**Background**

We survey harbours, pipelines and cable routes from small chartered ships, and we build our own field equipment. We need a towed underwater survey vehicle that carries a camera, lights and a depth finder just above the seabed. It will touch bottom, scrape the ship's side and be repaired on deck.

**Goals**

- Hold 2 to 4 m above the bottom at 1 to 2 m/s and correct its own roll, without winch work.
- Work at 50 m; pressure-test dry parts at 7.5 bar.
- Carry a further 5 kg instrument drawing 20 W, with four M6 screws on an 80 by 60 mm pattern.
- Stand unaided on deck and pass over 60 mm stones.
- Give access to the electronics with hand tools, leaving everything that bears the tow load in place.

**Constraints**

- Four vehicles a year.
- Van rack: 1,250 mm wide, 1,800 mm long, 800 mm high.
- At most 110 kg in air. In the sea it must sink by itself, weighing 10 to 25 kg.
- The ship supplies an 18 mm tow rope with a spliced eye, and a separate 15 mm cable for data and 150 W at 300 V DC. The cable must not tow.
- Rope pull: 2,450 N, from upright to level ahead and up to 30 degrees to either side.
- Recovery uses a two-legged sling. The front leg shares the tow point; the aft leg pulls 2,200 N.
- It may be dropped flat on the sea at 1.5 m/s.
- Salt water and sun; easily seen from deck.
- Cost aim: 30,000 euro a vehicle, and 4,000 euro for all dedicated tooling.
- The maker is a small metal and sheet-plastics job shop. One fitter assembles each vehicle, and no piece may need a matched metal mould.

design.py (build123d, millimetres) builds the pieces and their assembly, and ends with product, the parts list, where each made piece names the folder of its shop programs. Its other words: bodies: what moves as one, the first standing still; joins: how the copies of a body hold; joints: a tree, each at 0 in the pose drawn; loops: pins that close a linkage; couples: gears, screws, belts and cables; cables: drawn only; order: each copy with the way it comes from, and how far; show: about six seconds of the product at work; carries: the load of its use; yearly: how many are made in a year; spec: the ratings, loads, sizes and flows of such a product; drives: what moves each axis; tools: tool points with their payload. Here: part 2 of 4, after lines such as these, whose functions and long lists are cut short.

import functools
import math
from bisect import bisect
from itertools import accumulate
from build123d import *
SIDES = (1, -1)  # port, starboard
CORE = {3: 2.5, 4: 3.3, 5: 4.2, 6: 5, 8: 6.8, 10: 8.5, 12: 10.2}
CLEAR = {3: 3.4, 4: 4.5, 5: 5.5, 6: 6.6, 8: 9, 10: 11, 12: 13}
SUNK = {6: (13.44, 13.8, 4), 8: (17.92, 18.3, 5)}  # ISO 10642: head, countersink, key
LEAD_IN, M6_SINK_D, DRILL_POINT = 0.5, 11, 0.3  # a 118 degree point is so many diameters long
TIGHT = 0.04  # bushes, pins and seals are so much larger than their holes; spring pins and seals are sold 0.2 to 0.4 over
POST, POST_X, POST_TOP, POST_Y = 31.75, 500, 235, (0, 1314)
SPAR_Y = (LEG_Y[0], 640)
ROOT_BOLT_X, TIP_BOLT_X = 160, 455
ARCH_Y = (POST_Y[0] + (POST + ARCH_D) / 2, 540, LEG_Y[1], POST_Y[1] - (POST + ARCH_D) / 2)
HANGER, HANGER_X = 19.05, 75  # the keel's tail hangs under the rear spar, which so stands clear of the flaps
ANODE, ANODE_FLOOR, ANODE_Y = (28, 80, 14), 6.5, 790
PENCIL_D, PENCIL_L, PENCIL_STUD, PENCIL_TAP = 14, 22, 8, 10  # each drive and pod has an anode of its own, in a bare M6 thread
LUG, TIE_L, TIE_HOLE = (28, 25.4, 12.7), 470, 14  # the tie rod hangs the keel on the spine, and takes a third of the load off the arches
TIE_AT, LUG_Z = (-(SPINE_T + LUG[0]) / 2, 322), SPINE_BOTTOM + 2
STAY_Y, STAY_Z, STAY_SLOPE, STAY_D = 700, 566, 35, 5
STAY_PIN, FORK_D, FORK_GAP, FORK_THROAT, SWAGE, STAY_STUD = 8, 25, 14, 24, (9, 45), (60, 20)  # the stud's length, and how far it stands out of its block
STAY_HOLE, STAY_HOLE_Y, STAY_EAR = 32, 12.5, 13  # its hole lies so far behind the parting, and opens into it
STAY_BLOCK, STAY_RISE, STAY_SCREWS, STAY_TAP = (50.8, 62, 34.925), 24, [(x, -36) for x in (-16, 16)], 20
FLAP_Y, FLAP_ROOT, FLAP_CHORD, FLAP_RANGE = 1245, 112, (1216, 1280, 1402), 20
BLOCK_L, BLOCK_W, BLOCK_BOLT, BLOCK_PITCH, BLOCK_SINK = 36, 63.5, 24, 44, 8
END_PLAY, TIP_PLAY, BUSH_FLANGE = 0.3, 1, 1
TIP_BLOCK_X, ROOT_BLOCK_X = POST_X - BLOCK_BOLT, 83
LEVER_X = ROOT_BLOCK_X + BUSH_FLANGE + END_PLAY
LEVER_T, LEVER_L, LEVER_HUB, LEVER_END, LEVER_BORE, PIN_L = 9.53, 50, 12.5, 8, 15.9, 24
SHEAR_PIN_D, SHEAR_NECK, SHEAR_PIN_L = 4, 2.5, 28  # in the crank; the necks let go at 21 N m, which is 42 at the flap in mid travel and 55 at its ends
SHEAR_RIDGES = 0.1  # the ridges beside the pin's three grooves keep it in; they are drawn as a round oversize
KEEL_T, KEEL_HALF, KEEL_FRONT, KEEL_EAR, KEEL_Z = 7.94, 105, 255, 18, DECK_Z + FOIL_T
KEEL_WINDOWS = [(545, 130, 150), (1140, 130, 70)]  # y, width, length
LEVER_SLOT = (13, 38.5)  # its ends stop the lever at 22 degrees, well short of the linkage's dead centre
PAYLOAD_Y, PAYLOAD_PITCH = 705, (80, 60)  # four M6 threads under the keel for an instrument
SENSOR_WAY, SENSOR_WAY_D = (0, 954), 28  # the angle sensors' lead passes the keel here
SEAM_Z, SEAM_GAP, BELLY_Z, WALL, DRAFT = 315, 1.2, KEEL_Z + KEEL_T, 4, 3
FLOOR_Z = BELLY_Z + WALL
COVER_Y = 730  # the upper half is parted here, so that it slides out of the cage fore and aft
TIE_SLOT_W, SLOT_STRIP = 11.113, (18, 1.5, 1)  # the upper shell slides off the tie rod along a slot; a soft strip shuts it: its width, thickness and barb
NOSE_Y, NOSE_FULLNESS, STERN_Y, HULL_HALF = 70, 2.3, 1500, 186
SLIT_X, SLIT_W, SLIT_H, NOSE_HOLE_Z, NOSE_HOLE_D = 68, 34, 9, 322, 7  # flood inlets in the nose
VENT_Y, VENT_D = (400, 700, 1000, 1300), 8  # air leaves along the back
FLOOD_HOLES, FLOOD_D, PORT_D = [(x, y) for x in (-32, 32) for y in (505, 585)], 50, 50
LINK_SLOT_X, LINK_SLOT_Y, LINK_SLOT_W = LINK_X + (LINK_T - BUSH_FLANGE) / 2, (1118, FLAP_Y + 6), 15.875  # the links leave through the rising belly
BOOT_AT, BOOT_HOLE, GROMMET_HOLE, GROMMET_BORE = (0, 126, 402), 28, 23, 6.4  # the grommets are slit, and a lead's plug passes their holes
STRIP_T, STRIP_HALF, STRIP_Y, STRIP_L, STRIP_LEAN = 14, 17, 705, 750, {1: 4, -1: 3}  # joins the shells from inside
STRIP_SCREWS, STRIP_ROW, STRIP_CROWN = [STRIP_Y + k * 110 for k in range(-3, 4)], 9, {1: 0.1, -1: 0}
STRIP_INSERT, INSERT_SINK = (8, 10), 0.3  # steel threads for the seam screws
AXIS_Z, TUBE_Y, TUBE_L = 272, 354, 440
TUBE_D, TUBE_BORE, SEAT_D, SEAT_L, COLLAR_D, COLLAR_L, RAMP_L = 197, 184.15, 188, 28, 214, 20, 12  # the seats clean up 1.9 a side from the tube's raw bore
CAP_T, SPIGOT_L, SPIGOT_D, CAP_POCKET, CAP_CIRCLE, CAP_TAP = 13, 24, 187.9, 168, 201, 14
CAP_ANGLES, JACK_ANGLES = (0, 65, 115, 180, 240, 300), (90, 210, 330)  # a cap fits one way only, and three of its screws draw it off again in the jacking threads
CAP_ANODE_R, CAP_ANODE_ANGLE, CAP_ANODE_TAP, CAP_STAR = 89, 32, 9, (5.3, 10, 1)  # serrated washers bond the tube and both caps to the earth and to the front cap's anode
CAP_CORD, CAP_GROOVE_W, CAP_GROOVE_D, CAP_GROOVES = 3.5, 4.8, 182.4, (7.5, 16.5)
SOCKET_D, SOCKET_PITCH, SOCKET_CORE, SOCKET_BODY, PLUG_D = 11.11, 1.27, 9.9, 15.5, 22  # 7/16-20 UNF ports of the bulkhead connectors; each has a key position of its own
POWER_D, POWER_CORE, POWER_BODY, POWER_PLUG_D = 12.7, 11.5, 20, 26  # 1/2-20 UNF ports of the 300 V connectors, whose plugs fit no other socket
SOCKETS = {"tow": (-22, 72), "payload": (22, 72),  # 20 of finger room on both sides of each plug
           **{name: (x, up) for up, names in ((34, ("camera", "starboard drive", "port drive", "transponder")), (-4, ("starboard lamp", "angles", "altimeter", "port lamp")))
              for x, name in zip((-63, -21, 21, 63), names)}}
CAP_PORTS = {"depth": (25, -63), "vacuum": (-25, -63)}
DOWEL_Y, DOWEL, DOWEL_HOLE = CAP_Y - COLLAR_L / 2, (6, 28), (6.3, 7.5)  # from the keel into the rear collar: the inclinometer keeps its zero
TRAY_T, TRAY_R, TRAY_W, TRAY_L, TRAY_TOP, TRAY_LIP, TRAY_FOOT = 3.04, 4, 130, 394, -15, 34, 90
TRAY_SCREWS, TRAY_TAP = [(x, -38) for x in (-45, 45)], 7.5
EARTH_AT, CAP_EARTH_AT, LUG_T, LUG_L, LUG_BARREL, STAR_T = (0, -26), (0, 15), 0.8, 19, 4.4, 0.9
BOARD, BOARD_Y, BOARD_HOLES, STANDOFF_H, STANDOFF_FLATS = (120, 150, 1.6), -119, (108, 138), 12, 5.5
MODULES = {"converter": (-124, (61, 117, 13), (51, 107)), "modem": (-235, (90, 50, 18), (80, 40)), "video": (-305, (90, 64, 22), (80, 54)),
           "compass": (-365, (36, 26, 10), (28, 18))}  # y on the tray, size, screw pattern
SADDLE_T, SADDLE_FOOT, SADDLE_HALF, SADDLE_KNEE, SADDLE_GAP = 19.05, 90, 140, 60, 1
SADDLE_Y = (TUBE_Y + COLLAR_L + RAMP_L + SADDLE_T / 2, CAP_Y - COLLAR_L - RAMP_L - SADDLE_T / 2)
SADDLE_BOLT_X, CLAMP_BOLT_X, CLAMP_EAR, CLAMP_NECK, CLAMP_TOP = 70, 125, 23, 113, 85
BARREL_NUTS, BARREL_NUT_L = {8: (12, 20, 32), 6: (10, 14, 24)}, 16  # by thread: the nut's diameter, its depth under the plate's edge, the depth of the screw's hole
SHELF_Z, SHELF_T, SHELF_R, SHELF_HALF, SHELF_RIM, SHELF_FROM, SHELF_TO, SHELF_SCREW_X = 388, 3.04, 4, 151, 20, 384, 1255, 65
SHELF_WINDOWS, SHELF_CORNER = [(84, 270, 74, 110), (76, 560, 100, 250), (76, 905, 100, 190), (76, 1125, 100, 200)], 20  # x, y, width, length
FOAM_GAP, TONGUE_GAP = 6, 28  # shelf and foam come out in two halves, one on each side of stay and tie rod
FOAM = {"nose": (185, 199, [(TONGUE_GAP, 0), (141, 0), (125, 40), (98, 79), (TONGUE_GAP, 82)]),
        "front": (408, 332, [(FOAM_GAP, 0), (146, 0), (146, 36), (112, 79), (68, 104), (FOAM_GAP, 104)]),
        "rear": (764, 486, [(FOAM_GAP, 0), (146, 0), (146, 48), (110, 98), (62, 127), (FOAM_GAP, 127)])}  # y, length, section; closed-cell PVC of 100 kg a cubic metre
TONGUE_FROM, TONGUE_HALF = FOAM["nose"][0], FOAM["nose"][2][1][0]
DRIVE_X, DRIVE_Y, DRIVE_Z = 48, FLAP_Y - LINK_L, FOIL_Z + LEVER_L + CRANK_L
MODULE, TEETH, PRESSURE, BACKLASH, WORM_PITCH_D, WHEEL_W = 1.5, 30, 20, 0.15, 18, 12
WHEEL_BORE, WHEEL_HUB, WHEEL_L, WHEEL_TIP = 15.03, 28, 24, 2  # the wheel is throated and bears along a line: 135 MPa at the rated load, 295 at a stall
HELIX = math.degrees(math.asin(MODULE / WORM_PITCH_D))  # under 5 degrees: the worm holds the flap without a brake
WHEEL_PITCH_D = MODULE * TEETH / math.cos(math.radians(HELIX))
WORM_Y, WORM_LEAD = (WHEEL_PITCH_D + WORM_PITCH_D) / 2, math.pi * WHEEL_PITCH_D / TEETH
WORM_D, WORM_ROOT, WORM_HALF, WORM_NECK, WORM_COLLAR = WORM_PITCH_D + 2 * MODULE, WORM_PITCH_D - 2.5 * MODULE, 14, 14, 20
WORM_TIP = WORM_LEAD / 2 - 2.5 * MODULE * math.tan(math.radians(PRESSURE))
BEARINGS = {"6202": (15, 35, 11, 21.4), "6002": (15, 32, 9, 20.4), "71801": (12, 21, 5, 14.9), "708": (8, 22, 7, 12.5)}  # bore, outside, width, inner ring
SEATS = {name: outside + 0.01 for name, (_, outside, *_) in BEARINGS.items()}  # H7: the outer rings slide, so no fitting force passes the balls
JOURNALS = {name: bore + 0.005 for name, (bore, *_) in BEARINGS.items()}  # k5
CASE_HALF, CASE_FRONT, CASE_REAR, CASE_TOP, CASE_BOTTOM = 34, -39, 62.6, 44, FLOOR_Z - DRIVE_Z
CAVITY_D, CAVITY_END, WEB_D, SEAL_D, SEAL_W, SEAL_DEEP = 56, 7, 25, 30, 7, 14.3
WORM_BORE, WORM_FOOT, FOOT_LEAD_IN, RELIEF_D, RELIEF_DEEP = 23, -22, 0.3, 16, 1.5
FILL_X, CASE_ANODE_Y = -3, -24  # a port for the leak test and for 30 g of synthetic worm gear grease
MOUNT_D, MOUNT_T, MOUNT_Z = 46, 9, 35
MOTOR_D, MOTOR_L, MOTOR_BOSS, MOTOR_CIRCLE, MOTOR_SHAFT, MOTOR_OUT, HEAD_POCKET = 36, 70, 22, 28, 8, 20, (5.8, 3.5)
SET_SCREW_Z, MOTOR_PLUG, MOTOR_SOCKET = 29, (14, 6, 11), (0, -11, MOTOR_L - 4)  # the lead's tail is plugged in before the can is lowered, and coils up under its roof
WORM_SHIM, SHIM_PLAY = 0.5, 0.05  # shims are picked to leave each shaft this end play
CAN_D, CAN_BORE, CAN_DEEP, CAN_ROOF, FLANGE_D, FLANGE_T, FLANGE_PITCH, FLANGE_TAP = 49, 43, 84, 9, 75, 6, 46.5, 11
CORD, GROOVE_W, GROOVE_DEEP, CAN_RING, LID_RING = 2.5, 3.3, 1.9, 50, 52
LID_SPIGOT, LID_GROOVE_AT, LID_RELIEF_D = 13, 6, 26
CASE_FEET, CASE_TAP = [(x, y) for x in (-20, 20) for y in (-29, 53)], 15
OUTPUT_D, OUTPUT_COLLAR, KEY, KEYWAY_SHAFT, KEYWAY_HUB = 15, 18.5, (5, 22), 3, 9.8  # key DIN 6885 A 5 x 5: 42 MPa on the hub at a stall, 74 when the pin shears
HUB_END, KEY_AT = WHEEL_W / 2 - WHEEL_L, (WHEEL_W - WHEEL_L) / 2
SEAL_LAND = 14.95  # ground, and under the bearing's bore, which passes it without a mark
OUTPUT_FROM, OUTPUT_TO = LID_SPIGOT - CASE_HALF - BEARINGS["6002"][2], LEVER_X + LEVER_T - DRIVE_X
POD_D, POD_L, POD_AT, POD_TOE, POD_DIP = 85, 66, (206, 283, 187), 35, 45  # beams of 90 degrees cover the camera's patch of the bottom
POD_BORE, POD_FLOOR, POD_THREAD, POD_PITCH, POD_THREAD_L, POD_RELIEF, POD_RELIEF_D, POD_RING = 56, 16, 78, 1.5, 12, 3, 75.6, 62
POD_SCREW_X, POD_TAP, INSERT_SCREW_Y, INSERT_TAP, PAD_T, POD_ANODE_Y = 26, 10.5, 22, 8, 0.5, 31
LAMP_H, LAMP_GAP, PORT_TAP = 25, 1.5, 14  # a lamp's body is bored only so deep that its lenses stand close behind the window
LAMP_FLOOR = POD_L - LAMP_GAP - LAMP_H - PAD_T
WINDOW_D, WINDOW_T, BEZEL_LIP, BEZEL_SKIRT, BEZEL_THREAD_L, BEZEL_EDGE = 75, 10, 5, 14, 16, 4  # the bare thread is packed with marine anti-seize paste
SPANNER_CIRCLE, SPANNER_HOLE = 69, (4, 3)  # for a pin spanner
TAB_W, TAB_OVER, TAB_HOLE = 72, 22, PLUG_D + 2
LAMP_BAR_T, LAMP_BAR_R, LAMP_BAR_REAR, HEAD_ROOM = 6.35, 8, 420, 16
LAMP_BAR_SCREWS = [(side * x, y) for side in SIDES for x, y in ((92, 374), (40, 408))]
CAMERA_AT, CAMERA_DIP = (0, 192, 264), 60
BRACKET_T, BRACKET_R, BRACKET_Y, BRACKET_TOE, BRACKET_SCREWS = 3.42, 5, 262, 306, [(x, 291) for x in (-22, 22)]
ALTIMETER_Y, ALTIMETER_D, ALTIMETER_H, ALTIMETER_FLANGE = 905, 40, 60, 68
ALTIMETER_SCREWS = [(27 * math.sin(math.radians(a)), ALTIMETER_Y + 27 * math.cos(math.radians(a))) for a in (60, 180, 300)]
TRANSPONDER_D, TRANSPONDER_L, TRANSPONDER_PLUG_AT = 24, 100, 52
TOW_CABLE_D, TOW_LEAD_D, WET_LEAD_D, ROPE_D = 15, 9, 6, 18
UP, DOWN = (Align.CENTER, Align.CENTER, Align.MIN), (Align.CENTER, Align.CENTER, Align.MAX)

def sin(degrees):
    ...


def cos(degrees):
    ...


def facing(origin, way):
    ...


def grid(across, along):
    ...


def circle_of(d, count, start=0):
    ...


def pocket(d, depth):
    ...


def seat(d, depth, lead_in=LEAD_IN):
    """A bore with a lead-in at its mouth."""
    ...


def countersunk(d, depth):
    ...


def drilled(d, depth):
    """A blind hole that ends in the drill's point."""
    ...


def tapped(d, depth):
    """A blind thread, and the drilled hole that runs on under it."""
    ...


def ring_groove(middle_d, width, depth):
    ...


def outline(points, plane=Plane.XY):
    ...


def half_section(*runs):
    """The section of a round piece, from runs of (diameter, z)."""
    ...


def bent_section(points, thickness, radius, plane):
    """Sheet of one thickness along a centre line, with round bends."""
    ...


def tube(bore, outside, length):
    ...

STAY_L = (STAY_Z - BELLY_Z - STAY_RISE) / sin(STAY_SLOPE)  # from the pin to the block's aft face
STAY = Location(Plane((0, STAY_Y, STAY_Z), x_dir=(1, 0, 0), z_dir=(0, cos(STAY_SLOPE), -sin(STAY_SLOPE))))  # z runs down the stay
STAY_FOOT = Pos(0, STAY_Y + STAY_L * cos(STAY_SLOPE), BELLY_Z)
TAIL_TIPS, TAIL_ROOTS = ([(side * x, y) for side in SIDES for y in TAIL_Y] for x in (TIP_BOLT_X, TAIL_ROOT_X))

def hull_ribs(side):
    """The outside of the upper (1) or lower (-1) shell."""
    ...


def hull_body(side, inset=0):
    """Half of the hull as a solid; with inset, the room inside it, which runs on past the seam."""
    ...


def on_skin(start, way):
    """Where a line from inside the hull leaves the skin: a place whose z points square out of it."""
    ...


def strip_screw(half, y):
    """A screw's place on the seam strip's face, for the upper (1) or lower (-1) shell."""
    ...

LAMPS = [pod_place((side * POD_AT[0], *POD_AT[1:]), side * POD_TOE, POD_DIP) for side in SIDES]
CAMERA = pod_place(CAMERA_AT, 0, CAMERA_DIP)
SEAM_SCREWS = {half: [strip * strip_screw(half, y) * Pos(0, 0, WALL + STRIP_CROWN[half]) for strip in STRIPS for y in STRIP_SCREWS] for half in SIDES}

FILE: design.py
SADDLE_BOLTS = [(side * SADDLE_BOLT_X, y) for y in SADDLE_Y for side in SIDES]
DRIVE_BOLTS = [(side * (DRIVE_X + x), DRIVE_Y + side * y) for side in SIDES for x, y in CASE_FEET]
BLOCK_BOLTS = [(side * (ROOT_BLOCK_X - BLOCK_BOLT), FLAP_Y + way * BLOCK_PITCH / 2) for side in SIDES for way in (-1, 1)]
ROOT_BOLTS = [(side * ROOT_BOLT_X, y) for y in SPAR_Y for side in SIDES]
HANGER_BOLTS = [(side * HANGER_X, POST_Y[1]) for side in SIDES]
LEVER_SLOTS = [(side * (LEVER_X + LEVER_T / 2), FLAP_Y) for side in SIDES]
STAY_BOLTS = [(x, STAY_FOOT.position.Y + y) for x, y in STAY_SCREWS]
PAYLOAD_THREADS = [(x, PAYLOAD_Y + y) for x, y in grid(*PAYLOAD_PITCH)]
KEEL_THREADS = [(6, BLOCK_BOLTS + TAIL_ROOTS + LAMP_BAR_SCREWS + PAYLOAD_THREADS + [(0, ANODE_Y + 30)]), (5, BRACKET_SCREWS + ALTIMETER_SCREWS)]
BELLY_HOLES = [(CLEAR[8], SADDLE_BOLTS), (CLEAR[6], DRIVE_BOLTS), (CLEAR[5], BRACKET_SCREWS + ALTIMETER_SCREWS), (ALTIMETER_D + 2, [(0, ALTIMETER_Y)]),
               (FLOOD_D, FLOOD_HOLES), (TIE_HOLE, [TIE_AT]), (CLEAR[6], [(0, DOWEL_Y)]), (GROMMET_HOLE, [SENSOR_WAY])]


def grommets():
    """Where the leads pass the skin: tow cable, transponder, port lamp, starboard lamp."""
    return [on_skin(BOOT_AT, (-1, 0, 0)), on_skin((0, ARCH_Y[3], 440), (1, 0, 0)), *(on_skin((0, 490, 200), (side, 0, 0)) for side in SIDES)]


def on_back(x, y):
    return on_skin((x, y, 400), (0, 0, 1))


def stay_hole():
    """In the tail cover's front edge."""
    return STAY_HOLE, on_back(0, COVER_Y + STAY_HOLE_Y)


def skin_holes(half):
    """Diameter and place of each hole in the curved skin of a shell."""
    screws = [(CLEAR[5], place) for place in SEAM_SCREWS[half]]
    if half > 0:
        return [*screws, *zip((BOOT_HOLE, GROMMET_HOLE), grommets()), (NOSE_HOLE_D, facing((0, hull_ribs(1)[0][0].Y, NOSE_HOLE_Z), (0, -1, 0))),
                *((VENT_D, on_back(0, y)) for y in VENT_Y)]
    return [*screws, *((GROMMET_HOLE, place) for place in grommets()[2:]), (PORT_D, on_skin(CAMERA_AT, (0, -cos(CAMERA_DIP), -sin(CAMERA_DIP)))),
            (FLOOD_D, on_skin(tuple((STAY * Pos(0, 0, STAY_L / 2)).position), tuple(Plane(STAY).z_dir)))]


def hole_cutters(holes):
    return [place * Solid.make_cylinder(d / 2, 4 * WALL + 8, Plane.XY.offset(-4 * WALL)) for d, place in holes]


def slot_cutter(x, ends, width, z):
    """A slot along the vehicle, from z upward."""
    with BuildPart() as cutter:
        with BuildSketch(Plane.XY.offset(z)), Locations((x, sum(ends) / 2)):
            SlotCenterToCenter(ends[1] - ends[0], width, rotation=90)
        extrude(amount=SEAM_Z - BELLY_Z)
    return cutter.part


@functools.cache
def upper_half():
    room, holes = hull_body(1, WALL), hole_cutters(skin_holes(1))
    with BuildPart() as shell:
        add(hull_body(1))
        add(room, mode=Mode.SUBTRACT)
        add(holes, mode=Mode.SUBTRACT)
    return shell.part


def upper_part(way, cutters):
    """What lies ahead of the parting (-1) or behind it (1)."""
    whole = upper_half()
    with BuildPart() as shell:
        add(whole)
        split(bisect_by=Plane((0, COVER_Y + way * SEAM_GAP / 2, 0), z_dir=(0, way, 0)))
        add(cutters, mode=Mode.SUBTRACT)
    return shell.part


def make_upper_shell():
    return upper_part(-1, [slot_cutter(TIE_AT[0], (TIE_AT[1], COVER_Y + TIE_SLOT_W), TIE_SLOT_W, SHELF_Z)])


def make_tail_cover():
    return upper_part(1, hole_cutters([stay_hole()]))


def make_lower_shell():
    room, holes = hull_body(-1, WALL), hole_cutters(skin_holes(-1))
    holes += [Solid.make_cylinder(d / 2, 3 * WALL, Plane((x, y, BELLY_Z - WALL))) for d, places in BELLY_HOLES for x, y in places]
    holes += [slot_cutter(side * LINK_SLOT_X, LINK_SLOT_Y, LINK_SLOT_W, BELLY_Z) for side in SIDES]
    with BuildPart() as shell:
        add(hull_body(-1))
        add(room, mode=Mode.SUBTRACT)
        add(holes, mode=Mode.SUBTRACT)
        with Locations(*[(side * SLIT_X, NOSE_Y, SEAM_Z) for side in SIDES]):
            Box(SLIT_W, 4 * SLIT_W, 2 * SLIT_H, mode=Mode.SUBTRACT)
    return shell.part


STRIP_SECTION = [(0, 0), (-STRIP_HALF * sin(STRIP_LEAN[1]) / cos(STRIP_LEAN[1]), STRIP_HALF), (-STRIP_T, STRIP_HALF), (-STRIP_T, -STRIP_HALF),
                 (-STRIP_HALF * sin(STRIP_LEAN[-1]) / cos(STRIP_LEAN[-1]), -STRIP_HALF)]


def make_seam_strip():
    with BuildPart() as strip:
        extrude(outline(STRIP_SECTION, Plane.XZ), STRIP_L / 2, both=True)
        with Locations(*[strip_screw(half, y) * Pos(0, 0, 1) for half in SIDES for y in STRIP_SCREWS]):
            pocket(STRIP_INSERT[0], STRIP_T + 2)
    return strip.part


def make_keel():
    ear, rear = ROOT_BOLT_X + KEEL_EAR, POST_Y[1] + KEEL_EAR
    edge = [(KEEL_HALF - 55, KEEL_FRONT), (KEEL_HALF, KEEL_FRONT + 70)]
    for y in SPAR_Y:
        edge += [(KEEL_HALF, y - 2 * KEEL_EAR), (ear, y - KEEL_EAR), (ear, y + KEEL_EAR), (KEEL_HALF, y + 2 * KEEL_EAR)]
    edge += [(KEEL_HALF, rear)]
    with BuildPart() as keel:
        with BuildSketch() as shape:
            Polygon(*edge, *[(-x, y) for x, y in reversed(edge)], align=None)
            fillet(shape.vertices(), 10)
            for y, width, length in KEEL_WINDOWS:
                with Locations((0, y)):
                    RectangleRounded(width, length, 25, mode=Mode.SUBTRACT)
            with Locations(*LEVER_SLOTS):
                RectangleRounded(*LEVER_SLOT, 1.5, mode=Mode.SUBTRACT)
        extrude(amount=KEEL_T)
        for d, places in [(CLEAR[8], ROOT_BOLTS + HANGER_BOLTS + SADDLE_BOLTS + [TIE_AT]), (CLEAR[6], DRIVE_BOLTS), (ALTIMETER_D + 1, [(0, ALTIMETER_Y)]),
                          (SENSOR_WAY_D, [SENSOR_WAY]), (DOWEL[0], [(0, DOWEL_Y)]), *KEEL_THREADS]:
            with Locations(*places):
                Hole(d / 2)
        with Locations(*[facing((x, y, 0), (0, 0, -1)) for x, y in STAY_BOLTS]):  # flush, so that the keel slides in over the tailplane
            countersunk(8, KEEL_T)
    return keel.part


# ---------------------------------------------------------------- saddles and flotation; saddles lie flat, y up from the housing's axis
SADDLE_BASE, CLAMP_HEIGHT = FLOOR_Z - AXIS_Z, SHELF_Z - AXIS_Z
SADDLE_MOUTHS = [facing((side * x, y, 0), (0, way, 0)) for x, y, way in ((SADDLE_BOLT_X, SADDLE_BASE, -1), (CLAMP_BOLT_X, -SADDLE_GAP, 1)) for side in SIDES]
SHELF_MOUTHS = [facing((side * SHELF_SCREW_X, CLAMP_HEIGHT, 0), (0, 1, 0)) for side in SIDES]


def nut_seats(mouths, thread):
    """Where barrel nuts lie across the plate, under the mouths of their screws' holes."""
    return [tuple((mouth * Pos(0, 0, -BARREL_NUTS[thread][1])).position)[:2] for mouth in mouths]


def barrel_nut_holes(mouths, thread):
    d, _, depth = BARREL_NUTS[thread]
    with Locations(*mouths):
        drilled(CLEAR[thread], depth)
    with Locations(*[(x, y, SADDLE_T / 2) for x, y in nut_seats(mouths, thread)]):
        pocket(d, SADDLE_T)


def saddle_plate(edge):
    with BuildPart() as plate:
        with BuildSketch() as shape:
            Polygon(*edge, *[(-x, y) for x, y in reversed(edge)], align=None)
            fillet([v for v in shape.vertices() if abs(v.Y) > SADDLE_GAP + 0.1], 5)
            Circle(TUBE_D / 2, mode=Mode.SUBTRACT)
        extrude(amount=SADDLE_T / 2, both=True)
    return plate.part


def make_saddle():
    with BuildPart() as saddle:
        add(saddle_plate([(SADDLE_FOOT, SADDLE_BASE), (SADDLE_HALF, SADDLE_BASE + SADDLE_KNEE), (SADDLE_HALF, -SADDLE_GAP)]))
        barrel_nut_holes(SADDLE_MOUTHS, 8)
    return saddle.part


def make_saddle_cap():
    with BuildPart() as cap:
        add(saddle_plate([(SADDLE_HALF, SADDLE_GAP), (SADDLE_HALF, CLAMP_EAR), (CLAMP_NECK, CLAMP_EAR), (CLAMP_TOP, CLAMP_HEIGHT)]))
        with Locations(*[facing((side * CLAMP_BOLT_X, CLAMP_EAR, 0), (0, 1, 0)) for side in SIDES]):
            pocket(CLEAR[8], CLAMP_EAR)
        barrel_nut_holes(SHELF_MOUTHS, 6)
    return cap.part


SHELF_SCREWS = [(side * SHELF_SCREW_X, y) for side in SIDES for y in SADDLE_Y]
SHELF_LINE = [(FOAM_GAP, SHELF_T / 2), (SHELF_HALF + SHELF_T / 2, SHELF_T / 2), (SHELF_HALF + SHELF_T / 2, SHELF_RIM)]


def shelf_cutouts():
    with BuildSketch() as cutouts:
        for x, y, width, length in SHELF_WINDOWS:
            with Locations((x, y)):
                RectangleRounded(width, length, SHELF_CORNER)
        with Locations(*[(SHELF_SCREW_X, y) for y in SADDLE_Y]):
            Circle(CLEAR[6] / 2)
    return cutouts.sketch


def make_port_shelf():
    cutouts = shelf_cutouts()
    with BuildPart() as shelf:
        section = bent_section(SHELF_LINE, SHELF_T, SHELF_R, Plane.XZ.offset(-SHELF_FROM))
        extrude(section, SHELF_TO - SHELF_FROM, dir=(0, 1, 0))
        with Locations((TONGUE_GAP, TONGUE_FROM, 0)):
            Box(TONGUE_HALF - TONGUE_GAP, SHELF_FROM - TONGUE_FROM, SHELF_T, align=Align.MIN)
        extrude(cutouts, SHELF_T, mode=Mode.SUBTRACT)
    return shelf.part


def make_starboard_shelf():
    return mirror(make_port_shelf(), Plane.YZ)


def foam_block(which):
    _, length, section = FOAM[which]
    with BuildPart() as block:
        extrude(outline(section, Plane.XZ), length / 2, both=True)
    return block.part


def make_nose_foam():
    return foam_block("nose")


def make_front_foam():
    return foam_block("front")


def make_rear_foam():
    return foam_block("rear")


# ---------------------------------------------------------------- electronics housing; a cap's z points into the tube, its y up
CAP_HOLES, JACK_HOLES = ([(CAP_CIRCLE / 2 * cos(a), CAP_CIRCLE / 2 * sin(a)) for a in angles] for angles in (CAP_ANGLES, JACK_ANGLES))
CAP_ANODE = Rot(0, 0, CAP_ANODE_ANGLE) * Pos(CAP_ANODE_R, 0, -CAP_T) * Rot(180, 0, 0)
DOWEL_SEAT = facing((0, -COLLAR_D / 2, DOWEL_Y - TUBE_Y), (0, -1, 0))
TUBE_END = [(COLLAR_D - 2, 0), (COLLAR_D, 1), (COLLAR_D, COLLAR_L), (TUBE_D, COLLAR_L + RAMP_L)]
TUBE_SEAT = [(SEAT_D + 1.6, 0), (SEAT_D, 2.2), (SEAT_D, SEAT_L), (TUBE_BORE, SEAT_L + 2)]
CAP_RIM = [(COLLAR_D - 2, -CAP_T), (COLLAR_D, 1 - CAP_T), (COLLAR_D, 0)]
CAP_SPIGOT = [(SPIGOT_D, 0), (SPIGOT_D, SPIGOT_L - 1), (SPIGOT_D - 2, SPIGOT_L)]
CAP_INSIDE = [(CAP_POCKET + 2, SPIGOT_L), (CAP_POCKET, SPIGOT_L - 1), (CAP_POCKET, 0)]


def make_pressure_tube():
    def far(run):
        return [(d, TUBE_L - z) for d, z in run]
    with BuildPart() as body:
        revolve(half_section(TUBE_END, far(TUBE_END)[::-1], far(TUBE_SEAT), TUBE_SEAT[::-1]), Axis.Z)
        with Locations(*[facing((x, y, z), (0, 0, way)) for z, way in ((0, -1), (TUBE_L, 1)) for x, y in CAP_HOLES]):
            tapped(5, CAP_TAP)
        with Locations(DOWEL_SEAT):
            drilled(*DOWEL_HOLE)
    return body.part


def end_cap():
    with BuildPart() as cap:
        revolve(half_section([(0, -CAP_T)], CAP_RIM, CAP_SPIGOT, CAP_INSIDE, [(0, 0)]), Axis.Z)
        with Locations(*[(0, 0, z - CAP_GROOVE_W / 2) for z in CAP_GROOVES]):
            add(tube(CAP_GROOVE_D, SEAT_D + 1, CAP_GROOVE_W), mode=Mode.SUBTRACT)
        with Locations(*CAP_HOLES):
            pocket(CLEAR[5], CAP_T)
        with Locations(*JACK_HOLES):
            pocket(5, CAP_T)
    return cap.part


def make_front_cap():
    with BuildPart() as cap:
        add(end_cap())
        with Locations(CAP_ANODE):
            tapped(6, CAP_ANODE_TAP)
    return cap.part


LOW_VOLTAGE = [at for name, at in SOCKETS.items() if name != "tow"]

def make_rear_cap():
    with BuildPart() as cap:
        add(end_cap())
        with Locations(SOCKETS["tow"]):
            pocket(POWER_D, CAP_T)
        with Locations(*LOW_VOLTAGE):
            pocket(SOCKET_D, CAP_T)
        with Locations(*CAP_PORTS.values()):
            pocket(10, CAP_T)
        with Locations(*TRAY_SCREWS, CAP_EARTH_AT):
            tapped(4, TRAY_TAP)
    return cap.part


def module_screws(name):
    y, _, pattern = MODULES[name]
    corners = [(a, y + b) for a, b in grid(*pattern)]
    return corners if name == "converter" else corners[::3]


STANDOFFS = [(x, BOARD_Y + y) for x, y in grid(*BOARD_HOLES)]
TRAY_HOLES = STANDOFFS + [hole for name in MODULES for hole in module_screws(name)]
TRAY_LINE = [(-TRAY_T / 2, TRAY_TOP - TRAY_LIP), (-TRAY_T / 2, TRAY_TOP - TRAY_T / 2), (TRAY_T / 2 - TRAY_L, TRAY_TOP - TRAY_T / 2), (TRAY_T / 2 - TRAY_L, -TRAY_FOOT - 1)]


def make_tray():
    """Its origin is on the housing's axis, at the rear cap; the front lip ends in a foot that follows the bore."""
    with BuildPart() as tray:
        extrude(bent_section(TRAY_LINE, TRAY_T, TRAY_R, Plane.YZ), TRAY_W / 2, both=True)
        Cylinder(TRAY_FOOT, 3 * TRAY_L, rotation=(90, 0, 0), mode=Mode.INTERSECT)
        with Locations(*[(x, y, TRAY_TOP) for x, y in TRAY_HOLES]):
            pocket(CLEAR[3], TRAY_T)
        with Locations((*EARTH_AT, TRAY_TOP), *[facing((x, 0, z), (0, 1, 0)) for x, z in TRAY_SCREWS]):
            pocket(CLEAR[4], TRAY_T)
    return tray.part


def make_control_board():
    with BuildPart() as board:
        with BuildSketch():
            Rectangle(*BOARD[:2])
            with Locations(*grid(*BOARD_HOLES)):
                Circle(3.2 / 2, mode=Mode.SUBTRACT)
        extrude(amount=BOARD[2])
    return board.part


# ---------------------------------------------------------------- flap drive
FLANGE_HOLES, MOTOR_HOLES = grid(FLANGE_PITCH, FLANGE_PITCH), circle_of(MOTOR_CIRCLE, 4)
CASE_LID, CASE_SEALS = Location(Plane.YZ.offset(-CASE_HALF)) * Rot(0, 180, 0), Location(Plane.YZ.offset(CASE_HALF))
CASE_MOTOR, CASE_ANODE, CASE_FILL = Pos(0, WORM_Y, CASE_TOP), Pos(0, CASE_ANODE_Y, CASE_TOP), facing((FILL_X, CASE_FRONT, 0), (0, -1, 0))
LID_RIM = [(FLANGE_D - 2, -FLANGE_T), (FLANGE_D, 1 - FLANGE_T), (FLANGE_D, 0)]
LID_OUTSIDE = [(CAVITY_D - 0.1, 0), (CAVITY_D - 0.1, LID_SPIGOT - 1), (CAVITY_D - 2.1, LID_SPIGOT)]
LID_SEAT_Z = LID_SPIGOT - BEARINGS["6002"][2]
LID_INSIDE = [(SEATS["6002"] + 2 * LEAD_IN, LID_SPIGOT), (SEATS["6002"], LID_SPIGOT - LEAD_IN), (SEATS["6002"], LID_SEAT_Z), (LID_RELIEF_D, LID_SEAT_Z), (LID_RELIEF_D, LID_SEAT_Z - RELIEF_DEEP)]
CAN_TOP = CAN_DEEP + CAN_ROOF
CAN_RIM = [(FLANGE_D - 1, 0), (FLANGE_D, LEAD_IN), (FLANGE_D, FLANGE_T)]
CAN_OUTSIDE = [(CAN_D, FLANGE_T), (CAN_D, CAN_TOP - 2), (CAN_D - 4, CAN_TOP)]
CAN_INSIDE = [(CAN_BORE + 0.6, 0), (CAN_BORE, 0.3), (CAN_BORE, CAN_DEEP)]
MOUNT_OUTSIDE = [(MOUNT_D - 1.06, 0), (MOUNT_D - 0.06, LEAD_IN), (MOUNT_D - 0.06, MOUNT_T)]
MOUNT_SEAT = [(22, 0), (SEATS["71801"], LEAD_IN), (SEATS["71801"], BEARINGS["71801"][2]), (RELIEF_D + 1, BEARINGS["71801"][2])]
MOUNT_PILOT = [(MOTOR_BOSS + 1.1, MOUNT_T), (MOTOR_BOSS + 0.1, MOUNT_T - LEAD_IN), (MOTOR_BOSS + 0.1, MOUNT_T - 2.7), (RELIEF_D + 1, MOUNT_T - 2.7)]
WORM_FROM, WORM_TO = WORM_FOOT - BEARINGS["708"][2], MOUNT_Z + BEARINGS["71801"][2]
WORM_LOWER = [(7, WORM_FROM), (JOURNALS["708"], WORM_FROM + LEAD_IN), (JOURNALS["708"], WORM_FOOT + WORM_SHIM), (12, WORM_FOOT + WORM_SHIM),
              (12, -WORM_HALF - 4.5), (WORM_D, -WORM_HALF), (WORM_D, WORM_HALF)]
WORM_RELIEF = [(WORM_NECK, WORM_HALF), (WORM_NECK, WORM_HALF + 9)]
WORM_UPPER = [(WORM_COLLAR, WORM_HALF + 9), (WORM_COLLAR, MOUNT_Z - 1), (14.5, MOUNT_Z - 1), (14.5, MOUNT_Z), (JOURNALS["71801"], MOUNT_Z), (JOURNALS["71801"], WORM_TO - LEAD_IN), (11, WORM_TO)]
WORM_SOCKET = WORM_TO - (CASE_TOP - MOTOR_OUT) + 1
OUTPUT_INNER = [(OUTPUT_D - 1, OUTPUT_FROM), (JOURNALS["6002"], OUTPUT_FROM + LEAD_IN), (JOURNALS["6002"], LID_SPIGOT - CASE_HALF), (OUTPUT_COLLAR, LID_SPIGOT - CASE_HALF)]
JOURNAL_END = CAVITY_END + BEARINGS["6202"][2]
OUTPUT_OUTER = [(OUTPUT_COLLAR, HUB_END), (JOURNALS["6202"], HUB_END), (JOURNALS["6202"], JOURNAL_END),
                (SEAL_LAND, JOURNAL_END + 0.5), (SEAL_LAND, OUTPUT_TO - 1.5), (OUTPUT_D - 1.2, OUTPUT_TO)]


def make_gear_case():
    width, length = 2 * CASE_HALF, BEARINGS["6202"][2]
    with BuildPart() as case:
        with Locations((-CASE_HALF, CASE_FRONT, CASE_BOTTOM)):
            Box(width, CASE_REAR - CASE_FRONT, CASE_TOP - CASE_BOTTOM, align=Align.MIN)
        with Locations(CASE_LID):
            seat(CAVITY_D, CASE_HALF + CAVITY_END, 1)
            pocket(WEB_D, width)
            with Locations((0, 0, -CASE_HALF - CAVITY_END)):
                seat(SEATS["6202"], length)
            with Locations(*FLANGE_HOLES):
                tapped(4, FLANGE_TAP)
        with Locations(CASE_SEALS):
            seat(SEAL_D, SEAL_DEEP)
        with Locations(CASE_MOTOR):
            seat(MOUNT_D, MOUNT_T)
            pocket(WORM_BORE, CASE_TOP - WORM_FOOT)
            with Locations((0, 0, WORM_FOOT - CASE_TOP)):
                pocket(SEATS["708"], WORM_FOOT - WORM_FROM)
                Cone(SEATS["708"] / 2, WORM_BORE / 2, FOOT_LEAD_IN, align=DOWN, mode=Mode.SUBTRACT)
            pocket(RELIEF_D, CASE_TOP - WORM_FROM + RELIEF_DEEP)
            ring_groove(CAN_RING + CORD, GROOVE_W, GROOVE_DEEP)
            with Locations(*MOTOR_HOLES):  # the motor's screw heads stand in these and keep its mount from turning
                pocket(HEAD_POCKET[0], MOUNT_T + HEAD_POCKET[1])
            with Locations(*FLANGE_HOLES):
                tapped(4, FLANGE_TAP)
        with Locations(*[facing((x, y, CASE_BOTTOM), (0, 0, -1)) for x, y in CASE_FEET]):
            tapped(6, CASE_TAP)
        with Locations(CASE_ANODE):
            tapped(6, PENCIL_TAP)
        with Locations(CASE_FILL):
            pocket(10, -CASE_FRONT)
    return case.part


def make_case_lid():
    with BuildPart() as lid:
        revolve(half_section([(0, -FLANGE_T)], LID_RIM, LID_OUTSIDE, LID_INSIDE, [(0, LID_SEAT_Z - RELIEF_DEEP)]), Axis.Z)
        with Locations((0, 0, LID_GROOVE_AT - GROOVE_W / 2)):
            add(tube(CAVITY_D - 2 * GROOVE_DEEP, CAVITY_D, GROOVE_W), mode=Mode.SUBTRACT)
        with Locations(*FLANGE_HOLES):
            pocket(CLEAR[4], FLANGE_T)
    return lid.part


def make_motor_can():
    with BuildPart() as can:
        revolve(half_section(CAN_INSIDE[::-1], CAN_RIM, CAN_OUTSIDE, [(10, CAN_TOP), (10, CAN_DEEP)]), Axis.Z)
        with Locations(*[(x, y, FLANGE_T) for x, y in FLANGE_HOLES]):
            pocket(CLEAR[4], FLANGE_T)
    return can.part


def make_motor_mount():
    with BuildPart() as mount:
        revolve(half_section(MOUNT_OUTSIDE, MOUNT_PILOT, MOUNT_SEAT[::-1]), Axis.Z)
        with Locations(*MOTOR_HOLES):
            Hole(CLEAR[3] / 2)
    return mount.part


def make_worm():
    """One right-hand start; at z = 0 its groove faces -y."""
    turns, over = 4, WORM_D / 2 + 0.3
    mouth = WORM_TIP / 2 + (over - WORM_ROOT / 2) * sin(PRESSURE) / cos(PRESSURE)
    section = outline([(WORM_ROOT / 2, -WORM_TIP / 2), (over, -mouth), (over, mouth), (WORM_ROOT / 2, WORM_TIP / 2)], Plane.XZ)
    with BuildPart() as groove:
        sweep(section, Edge.make_helix(WORM_LEAD, WORM_LEAD, WORM_PITCH_D / 2), is_frenet=True)
    with BuildPart() as worm:
        revolve(half_section([(0, WORM_FROM)], WORM_LOWER, WORM_RELIEF, WORM_UPPER, [(0, WORM_TO)]), Axis.Z)
        for k in range(-turns, turns):
            with Locations(Pos(0, 0, (k + 0.25) * WORM_LEAD)):
                add(groove.part, mode=Mode.SUBTRACT)
        with Locations((0, 0, WORM_TO)):
            seat(MOTOR_SHAFT, WORM_SOCKET)
        with Locations(facing((WORM_COLLAR / 2, 0, SET_SCREW_Z), (1, 0, 0))):
            pocket(4, WORM_COLLAR / 2)
    return worm.part


def wheel_outline():
    """Involute teeth, one of them on the x axis."""
    pitch, pressure = WHEEL_PITCH_D / 2, math.atan(sin(PRESSURE) / cos(PRESSURE) / cos(HELIX))
    base, tip, root = pitch * math.cos(pressure), pitch + WHEEL_TIP, pitch - 1.25 * MODULE

    def half(r):
        roll = math.acos(min(base / r, 1))
        return math.degrees((WORM_LEAD / 2 - BACKLASH) / WHEEL_PITCH_D + math.tan(pressure) - pressure - math.tan(roll) + roll)

    def at(r, angle):
        return r * cos(angle), r * sin(angle)
    step, edges = 360 / TEETH, []
    for a in (k * step for k in range(TEETH)):
        rise, fall = ([at(r, a + way * half(r)) for r in (base, pitch, tip)] for way in (-1, 1))
        edges += [Edge.make_line(at(root, a - half(base)), rise[0]), Edge.make_three_point_arc(*rise), Edge.make_three_point_arc(rise[2], at(tip, a), fall[2]),
                  Edge.make_three_point_arc(*fall[::-1]), Edge.make_line(fall[0], at(root, a + half(base))),
                  Edge.make_three_point_arc(at(root, a + half(base)), at(root, a + step / 2), at(root, a + step - half(base)))]
    return Face(Wire(edges))


def make_worm_wheel():
    # Its flanks are hobbed to wrap the worm; they are drawn as plain helical teeth inside the throat
    twist = math.degrees(2 * WHEEL_W * sin(HELIX) / cos(HELIX) / WHEEL_PITCH_D)
    teeth = Solid.extrude_linear_with_rotation(Pos(0, 0, -WHEEL_W / 2) * Rot(0, 0, -twist / 2) * wheel_outline(), (0, 0, -WHEEL_W / 2), (0, 0, WHEEL_W), twist)
    with BuildPart() as wheel:
        add(teeth)
        Torus(WORM_Y, WORM_PITCH_D / 2 - MODULE, rotation=(0, 0, 180 / TEETH), mode=Mode.SUBTRACT)
        with Locations((0, 0, HUB_END)):
            Cylinder(WHEEL_HUB / 2, WHEEL_L - WHEEL_W, align=UP)
        with Locations((0, 0, WHEEL_W / 2), facing((0, 0, HUB_END), (0, 0, -1))):
            seat(WHEEL_BORE, WHEEL_L)
        with Locations((0, 0, KEY_AT)):
            Box(KEYWAY_HUB, KEY[0], WHEEL_L, align=(Align.MIN, Align.CENTER, Align.CENTER), mode=Mode.SUBTRACT)
    return wheel.part


def make_output_shaft():
    with BuildPart() as shaft:
        revolve(half_section([(0, OUTPUT_FROM)], OUTPUT_INNER, OUTPUT_OUTER, [(0, OUTPUT_TO)]), Axis.Z)
        with BuildSketch(Plane.YZ.offset(OUTPUT_D / 2 - KEYWAY_SHAFT)), Locations((0, KEY_AT)):
            SlotOverall(KEY[1], KEY[0], rotation=90)
        extrude(amount=KEY[0], mode=Mode.SUBTRACT)
        with Locations(Plane.YZ * Pos(0, OUTPUT_TO - LEVER_T / 2)):
            Hole(SHEAR_PIN_D / 2)
    return shaft.part


# ---------------------------------------------------------------- pods; z along the line of sight
POD_SHOULDER = POD_L - POD_THREAD_L - POD_RELIEF
POD_REAR = [(POD_D - 6, 0), (POD_D, 3)]
POD_NOSE = [(POD_D, POD_SHOULDER - LEAD_IN), (POD_D - 2 * LEAD_IN, POD_SHOULDER), (POD_THREAD, POD_SHOULDER), (POD_THREAD, POD_L - 1), (POD_THREAD - 2, POD_L)]
POD_INSIDE = [(POD_BORE + 1, POD_L), (POD_BORE, POD_L - LEAD_IN)]
POD_ANODE = facing((0, POD_ANODE_Y, 0), (0, 0, -1))
POD_SCREWS, INSERT_SCREWS = [(way * POD_SCREW_X, 0) for way in (-1, 1)], [(0, way * INSERT_SCREW_Y) for way in (-1, 1)]
BEZEL_FROM, BEZEL_TO, BEZEL_CORE = POD_L - BEZEL_SKIRT, POD_L + WINDOW_T + BEZEL_LIP, POD_THREAD - 1.6
BEZEL_OUTSIDE = [(POD_D - 1, BEZEL_FROM), (POD_D, BEZEL_FROM + LEAD_IN), (POD_D, BEZEL_TO - BEZEL_EDGE), (POD_D - 2 * BEZEL_EDGE, BEZEL_TO)]
BEZEL_MOUTH = [(POD_BORE + 6, BEZEL_TO), (POD_BORE, BEZEL_TO - 3)]
BEZEL_INSIDE = [(POD_BORE, POD_L + WINDOW_T), (BEZEL_CORE, POD_L + WINDOW_T), (BEZEL_CORE, BEZEL_FROM + BEZEL_THREAD_L), (POD_THREAD, BEZEL_FROM + BEZEL_THREAD_L), (POD_THREAD, BEZEL_FROM)]


def pod_body(floor):
    with BuildPart() as pod:
        revolve(half_section([(10, 0)], POD_REAR, POD_NOSE, POD_INSIDE, [(POD_BORE, floor), (CORE[10], floor), (CORE[10], PORT_TAP), (10, PORT_TAP)]), Axis.Z)
        with Locations((0, 0, POD_SHOULDER)):
            add(tube(POD_RELIEF_D, POD_D, POD_RELIEF), mode=Mode.SUBTRACT)
        with Locations((0, 0, POD_L)):
            ring_groove(POD_RING + CORD, GROOVE_W, GROOVE_DEEP)
        with Locations(*[(x, y, floor) for x, y in INSERT_SCREWS]):
            tapped(3, INSERT_TAP)
        with Locations(Rot(180, 0, 0)), Locations(*POD_SCREWS):
            tapped(5, POD_TAP)
        with Locations(POD_ANODE):
            tapped(6, PENCIL_TAP)
    return pod.part


def make_pod_body():
    return pod_body(POD_FLOOR)


def make_lamp_body():
    return pod_body(LAMP_FLOOR)


def make_bezel():
    with BuildPart() as bezel:
        revolve(half_section(BEZEL_OUTSIDE, BEZEL_MOUTH, BEZEL_INSIDE), Axis.Z)
        with Locations(*[(x, y, BEZEL_TO) for x, y in circle_of(SPANNER_CIRCLE, 2)]):
            pocket(*SPANNER_HOLE)
    return bezel.part


def tab_holes(thickness):
    pocket(TAB_HOLE, thickness)
    with Locations(*POD_SCREWS):
        pocket(CLEAR[5], thickness)


LAMP_BAR_Z, LAMP_BEND = KEEL_Z - LAMP_BAR_T, 90 - POD_DIP
LAMP_RISE = (POD_AT[2] - LAMP_BAR_Z - (LAMP_BAR_R + LAMP_BAR_T) * (1 - cos(LAMP_BEND))) / sin(LAMP_BEND)  # from the bend up to the lamp's axis


def lamp_root(side):
    """Where the bend of a lamp's tab begins, on the underside: y toward the lamp."""
    back = LAMP_RISE * cos(LAMP_BEND) + (LAMP_BAR_R + LAMP_BAR_T) * sin(LAMP_BEND)
    return Pos(side * POD_AT[0], POD_AT[1], LAMP_BAR_Z) * Rot(0, 0, 180 - side * POD_TOE) * Pos(0, -back)


def lamp_bar_edge():
    """The port half of the bar's flat part, from the front edge round to the rear."""
    corners = [(lamp_root(1) * Pos(x, y)).position for x, y in ((TAB_W / 2, -14), (TAB_W / 2, 0), (-TAB_W / 2, 0), (-TAB_W / 2, -50))]
    return [(p.X, p.Y) for p in corners] + [(POD_AT[0] + 40, LAMP_BAR_REAR)]


def make_lamp_bar():
    edge = lamp_bar_edge()
    with BuildPart() as bar:
        extrude(outline(edge + [(-x, y) for x, y in reversed(edge)], Plane.XY.offset(LAMP_BAR_Z)), LAMP_BAR_T, dir=(0, 0, 1))
        for side in SIDES:
            with BuildSketch(Plane(lamp_root(side) * Location(Plane.YZ))):
                with BuildLine():
                    bend = JernArc((0, LAMP_BAR_T / 2), (1, 0), LAMP_BAR_R + LAMP_BAR_T / 2, LAMP_BEND)
                    PolarLine(bend @ 1, LAMP_RISE + TAB_OVER, direction=bend % 1)
                trace(line_width=LAMP_BAR_T)
            extrude(amount=TAB_W / 2, both=True)
        with Locations(*LAMPS):
            tab_holes(LAMP_BAR_T)
        with Locations(*LAMP_BAR_SCREWS):
            Hole(CLEAR[6] / 2)
        with Locations(*SADDLE_BOLTS[:2]):
            Hole(HEAD_ROOM / 2)
    return bar.part


def bracket_line():
    """The camera bracket's centre line in (y, z), from its toe to the end of its tab."""
    y, z = CAMERA_AT[1] + BRACKET_T / 2 * cos(CAMERA_DIP), CAMERA_AT[2] + BRACKET_T / 2 * sin(CAMERA_DIP)
    foot, knee = FLOOR_Z + BRACKET_T / 2, z - (BRACKET_Y - y) * cos(CAMERA_DIP) / sin(CAMERA_DIP)
    return [(BRACKET_TOE, foot), (BRACKET_Y, foot), (BRACKET_Y, knee), (y - TAB_OVER * sin(CAMERA_DIP), z + TAB_OVER * cos(CAMERA_DIP))]


def make_camera_bracket():
    with BuildPart() as bracket:
        extrude(bent_section(bracket_line(), BRACKET_T, BRACKET_R, Plane.YZ), TAB_W / 2, both=True)
        with Locations(CAMERA):
            tab_holes(BRACKET_T)
        with Locations(*[(x, y, FLOOR_Z + BRACKET_T) for x, y in BRACKET_SCREWS]):
            pocket(CLEAR[5], BRACKET_T)
    return bracket.part


# ---------------------------------------------------------------- bought parts; a screw's shank points to -z
HEADS = {3: (5.5, 2.5), 4: (7, 3), 5: (8.5, 4), 6: (10, 5), 8: (13, 6)}  # ISO 4762: head, key
BUTTONS = {5: (9.5, 2.75, 3), 6: (10.5, 3.3, 4), 8: (14, 4.4, 5)}  # ISO 7380: head, height, key
NUTS = {4: (7, 3.2, 5), 5: (8, 4.7, 6.3), 6: (10, 5.2, 7), 8: (13, 6.8, 9.2), 10: (16, 8.4, 11.4), 12: (18, 10.8, 14.4)}  # ISO 7040: flats, hexagon, height
WASHERS = {8: (8.4, 16, 1.6), 10: (10.5, 20, 2)}  # ISO 7089
LARGE_WASHERS = {6: (6.4, 18, 1.6), 8: (8.4, 24, 2)}  # ISO 7093


def hexagon(flats, z, height, mode=Mode.ADD):
    with BuildSketch(Plane.XY.offset(z)) as sketch:
        RegularPolygon(flats / 2, 6, major_radius=False)
    extrude(sketch.sketch, height, mode=mode)


def shank(d, length):
    return [(0, -length), (d - 1, -length), (d, 0.5 - length), (d, 0)]


def make_socket_screw(d, length):
    head, key = HEADS[d]
    with BuildPart() as screw:
        revolve(half_section(shank(d, length), [(head, 0), (head, 0.9 * d), (head - 0.2 * d, d), (0, d)]), Axis.Z)
        hexagon(key, 0.45 * d, d, Mode.SUBTRACT)
    return screw.part


def make_button_screw(d, length):
    head, high, key = BUTTONS[d]
    with BuildPart() as screw:
        revolve(half_section(shank(d, length), [(head, 0), (head, 0.15 * high), (0.8 * head, 0.65 * high), (0.52 * head, high), (0, high)]), Axis.Z)
        hexagon(key, 0.4 * high, high, Mode.SUBTRACT)
    return screw.part


def make_sunk_screw(d, length):
    head, _, key = SUNK[d]
    with BuildPart() as screw:
        revolve(half_section(shank(d, length)[:3], [(d, (d - head) / 2), (head, 0), (0, 0)]), Axis.Z)
        hexagon(key, -0.4 * d, 0.4 * d, Mode.SUBTRACT)
    return screw.part


def make_tie_rod():
    with BuildPart() as rod:
        revolve(half_section(shank(8, TIE_L), [(0, 0)]), Axis.Z)
    return rod.part


def make_stay():
    """A fork on the origin and a threaded stud, both swaged on the wire, which runs along z."""
    (swage, grip), (stud, out) = SWAGE, STAY_STUD
    fork, thread, end = FORK_THROAT + 7, STAY_L + out - stud, STAY_L + out
    with BuildPart() as stay:
        revolve(half_section([(0, -11), (FORK_D - 6, -11), (FORK_D, -6), (FORK_D, fork - 3), (swage, fork), (swage, fork + grip), (STAY_D, fork + grip), (STAY_D, thread - grip),
                              (swage, thread - grip), (swage, thread), (8, thread), (8, end - 0.5), (7, end), (0, end)]), Axis.Z)
        with Locations((0, 0, FORK_THROAT)):
            Box(FORK_GAP, FORK_D, 2 * FORK_THROAT, align=DOWN, mode=Mode.SUBTRACT)
        with Locations(Plane.YZ):
            Hole((STAY_PIN + 0.1) / 2)
    return stay.part


def make_barrel_nut(thread):
    """Its thread runs along y, as does its slot."""
    with BuildPart() as nut:
        Cylinder(BARREL_NUTS[thread][0] / 2, BARREL_NUT_L)
        chamfer(nut.edges().filter_by(GeomType.CIRCLE), LEAD_IN)
        with Locations(Plane.XZ):
            Hole(thread / 2)
        with Locations((0, 0, BARREL_NUT_L / 2)):
            Box(1.5, BARREL_NUT_L, 3, mode=Mode.SUBTRACT)
    return nut.part


def make_threaded_insert():
    d, length = STRIP_INSERT
    with BuildPart() as insert:
        revolve(half_section([(5, -length)], shank(d, length)[1:], [(5, 0)]), Axis.Z)
    return insert.part


def make_hexagon_bolt(length):
    with BuildPart() as bolt:
        revolve(half_section(shank(8, length), [(0, 0)]), Axis.Z)
        hexagon(13, 0, 5.3)
    return bolt.part


def make_shoulder_screw(d, length, thread, thread_length, head, high, key):
    with BuildPart() as screw:
        revolve(half_section([(a, z - length) for a, z in shank(thread, thread_length)], [(d - 0.03, -length), (d - 0.03, 0), (head, 0), (head, high - 0.6), (head - 1.2, high), (0, high)]), Axis.Z)
        hexagon(key, high / 2, high, Mode.SUBTRACT)
    return screw.part


def make_set_screw():
    with BuildPart() as screw:
        revolve(half_section(shank(4, 6), [(0, 0)]), Axis.Z)
        hexagon(2, -2, 2, Mode.SUBTRACT)
    return screw.part


def make_lock_nut(d):
    flats, hex_high, high = NUTS[d]
    with BuildPart() as nut:
        hexagon(flats, 0, hex_high)
        with Locations((0, 0, hex_high)):
            Cone(0.47 * flats, 0.4 * flats, high - hex_high, align=UP)
        Hole(d / 2)
    return nut.part


def make_washer(d):
    return tube(*WASHERS[d])


def make_pin(d, length, bore=0, over=TIGHT):
    with BuildPart() as pin:
        revolve(half_section([(bore, 0), (d - 0.6, 0), (d + over, 0.5), (d + over, length - 0.5), (d - 0.6, length), (bore, length)]), Axis.Z)
    return pin.part


def make_shear_pin():
    with BuildPart() as pin:
        add(make_pin(SHEAR_PIN_D, SHEAR_PIN_L, over=SHEAR_RIDGES))
        with Locations(*[(0, 0, (SHEAR_PIN_L + way * OUTPUT_D - 1) / 2) for way in (-1, 1)]):
            add(tube(SHEAR_NECK, 2 * SHEAR_PIN_D, 1), mode=Mode.SUBTRACT)
    return pin.part


def make_flanged_bush(shaft, length, flange, reamed=None):
    """Its flange's underside lies on z = 0."""
    end, bore, eye = BUSH_FLANGE - length, reamed or shaft, shaft + 2
    with BuildPart() as bush:
        revolve(half_section([(bore, end), (eye - 0.8, end), (eye + TIGHT, end + 0.8), (eye + TIGHT, 0), (flange, 0), (flange, BUSH_FLANGE), (bore + 0.6, BUSH_FLANGE), (bore, 0.7)]), Axis.Z)
    return bush.part


def make_inner_ring(name):
    bore, _, width, ring = BEARINGS[name]
    return tube(bore, ring, width)


def make_outer_ring(name):
    """With its balls and shields, which stand back from the faces."""
    _, outside, width, ring = BEARINGS[name]
    shield, back = outside - 2.6, 0.3
    with BuildPart() as bearing:
        revolve(half_section([(ring + 0.6, back), (shield, back), (shield, 0), (outside, 0), (outside, width), (shield, width), (shield, width - back), (ring + 0.6, width - back)]), Axis.Z)
    return bearing.part


def make_o_ring(bore, cord):
    with BuildPart() as ring:
        Torus((bore + cord) / 2, cord / 2)
    return ring.part


def make_shaft_seal():
    """The lip and its open side face +z, the sea."""
    case = [(SEAL_D + over, z) for over, z in ((-0.7, 0), (TIGHT, 0.7), (TIGHT, 6.3), (-0.7, SEAL_W), (-2.6, SEAL_W), (-2.8, 2))]
    lip = [(SEAL_LAND + over, z) for over, z in ((4, 2), (4.6, 6.6), (3, 6.6), (0, 5), (2.8, 2), (3, 0))]
    with BuildPart() as seal:
        revolve(half_section(case, lip), Axis.Z)
    return seal.part


def make_key():
    with BuildPart() as key:
        with BuildSketch():
            SlotOverall(KEY[1], KEY[0])
        extrude(amount=KEY[0])
        chamfer(key.faces().sort_by(Axis.Z)[0].edges() + key.faces().sort_by(Axis.Z)[-1].edges(), 0.2)
    return key.part


def make_gear_motor():
    with BuildPart() as motor:
        revolve(half_section([(0, 6), (MOTOR_SHAFT + 0.1, 6), (MOTOR_SHAFT + 0.1, -2.5), (MOTOR_BOSS, -2.5), (MOTOR_BOSS, 0), (MOTOR_D, 0), (MOTOR_D, 29), (MOTOR_D - 1, 29),
                              (MOTOR_D - 1, 31), (MOTOR_D - 0.2, 31), (MOTOR_D - 0.2, MOTOR_L - 1), (MOTOR_D - 2, MOTOR_L), (0, MOTOR_L)]), Axis.Z)
        with Locations(*[(x, y, 7) for x, y in MOTOR_HOLES]):
            pocket(3, 7)
        with Locations(MOTOR_SOCKET):
            add(make_motor_plug(over=0), mode=Mode.SUBTRACT)
    return motor.part


def make_gear_motor_shaft():
    with BuildPart() as shaft:
        with Locations((0, 0, -MOTOR_OUT)):
            Cylinder(MOTOR_SHAFT / 2 - 0.01, MOTOR_OUT + 5.9, align=UP)
        with Locations((MOTOR_SHAFT - 1, 0, -MOTOR_OUT)):
            Box(MOTOR_SHAFT, MOTOR_SHAFT, 15, align=UP, mode=Mode.SUBTRACT)
    return shaft.part


def make_disc(d, length):
    with BuildPart() as disc:
        Cylinder(d / 2, length, align=UP)
    return disc.part


def port_fitting(thread, length, flats, body, bore=0):
    """A fitting that screws into a port: thread, hexagon with its O-ring, and the body that stands out."""
    with BuildPart() as fitting:
        revolve(half_section([(0, -length), (thread - 1, -length), (thread, 0.5 - length), (thread, 0), (body[0][0], 0)], body, [(0, body[-1][1])]), Axis.Z)
        hexagon(flats, 0, 6)
        if bore:
            Hole(bore / 2)
    return fitting.part


PENETRATOR_H, SOCKET_H, PLUG_AT, PLUG_L = 18, 26, 10, 52


def make_penetrator():
    return port_fitting(10, CAN_ROOF, 15, [(13, 6), (13, PENETRATOR_H - 3), (10, PENETRATOR_H)], WET_LEAD_D + 0.4)


def make_bulkhead_connector():
    return port_fitting(SOCKET_D, CAP_T, 19, [(SOCKET_BODY, 6), (SOCKET_BODY, SOCKET_H)])


def make_power_connector(length):
    return port_fitting(POWER_D, length, 22, [(POWER_BODY, 6), (POWER_BODY, SOCKET_H)])


def make_plug(socket_body, d, tail=True):
    """A locking sleeve, and the moulded tail on its lead."""
    end = [(d - 8, 28), (d - 11, PLUG_L), (0, PLUG_L)] if tail else [(0, 28)]
    with BuildPart() as plug:
        revolve(half_section([(0, SOCKET_H - PLUG_AT), (socket_body, SOCKET_H - PLUG_AT), (socket_body, 0), (d, 0), (d, 26), (d - 3, 28)], end), Axis.Z)
    return plug.part


def make_motor_plug(over=TIGHT):
    width, thickness, length = MOTOR_PLUG
    with BuildPart() as plug:
        Box(width + over, thickness + over, length, align=UP)
        chamfer(plug.edges().filter_by(Axis.Z).group_by(Axis.Y)[0], 1.5)
    return plug.part


def make_depth_sensor():
    return port_fitting(10, CAP_T, 16, [(14, 6), (14, 12)])


def make_vacuum_plug():
    return port_fitting(10, CAP_T, 16, [(12, 6), (12, 10), (15, 10), (15, 18)])


def make_grommet(hole, bore, boot):
    """It sits in the skin, whose outside is z = 0."""
    with BuildPart() as grommet:
        revolve(half_section([(bore, -WALL - 3), (hole - 1, -WALL - 3), (hole + 2, -WALL), (hole, -WALL), (hole, 0), (hole + 5, 0), (hole + 4, 2), (bore + 4, boot), (bore, boot)]), Axis.Z)
    return grommet.part


def make_slot_strip():
    """Pressed into the upper shell's slot, whose curve it follows."""
    (width, thick, barb), web = SLOT_STRIP, TIE_SLOT_W / 2
    half = [(width / 2 - thick, thick), (width / 2, 0.3), (width / 2, 0), (web, 0), (web, -WALL), (web + barb, -WALL), (web - barb, -WALL - 3)]
    start, end, sections = TIE_AT[1] + web, COVER_Y - SEAM_GAP, []
    for k in range(5):
        skin = Plane(on_back(TIE_AT[0], start + k * (end - start) / 4))
        slope = -skin.z_dir.X / skin.z_dir.Z
        sections.append(Wire.make_polygon([skin.origin + Vector(x, 0, z + slope * x) for x, z in half + [(-x, z) for x, z in reversed(half)]]))
    return Solid.make_loft(sections)


def make_lamp_module():
    with BuildPart() as lamp:
        Cylinder(POD_BORE / 2 - 1, 3, align=UP)
        with Locations(*[(x, y, 3) for x, y in circle_of(34, 4, 45)]):
            Cone(4, 9.5, LAMP_H - 3, align=UP)
        with Locations(*INSERT_SCREWS):
            Hole(CLEAR[3] / 2)
    return lamp.part


def make_thermal_pad():
    with BuildPart() as pad:
        add(tube(10, POD_BORE - 2, PAD_T))
        with Locations(*INSERT_SCREWS):
            Hole(CLEAR[3] / 2)
    return pad.part

def make_camera_module():
    with BuildPart() as camera:
        Cylinder(POD_BORE / 2 - 1, 3, align=UP)
        Box(32, 32, 28, align=UP)
        Cylinder(10, POD_L - POD_FLOOR - 2, align=UP)
        with Locations(*INSERT_SCREWS):
            Hole(CLEAR[3] / 2)
    return camera.part


def make_altimeter():
    """Its flange lies on z = 0 and its face is flush with the keel's underside."""
    with BuildPart() as altimeter:
        with Locations((0, 0, KEEL_Z - FLOOR_Z)):
            Cylinder(ALTIMETER_D / 2, ALTIMETER_H, align=UP)
        Cylinder(ALTIMETER_FLANGE / 2, 5, align=UP)
        with Locations(*[(x, y - ALTIMETER_Y) for x, y in ALTIMETER_SCREWS]):
            Hole(CLEAR[5] / 2)
    return altimeter.part


def make_transponder():
    with BuildPart() as transponder:
        Cylinder(TRANSPONDER_D / 2, TRANSPONDER_L)
        fillet(transponder.edges().filter_by(GeomType.CIRCLE), 4)
        Cylinder(SOCKET_BODY / 2, TRANSPONDER_PLUG_AT + SOCKET_H - PLUG_AT, align=UP)
    return transponder.part
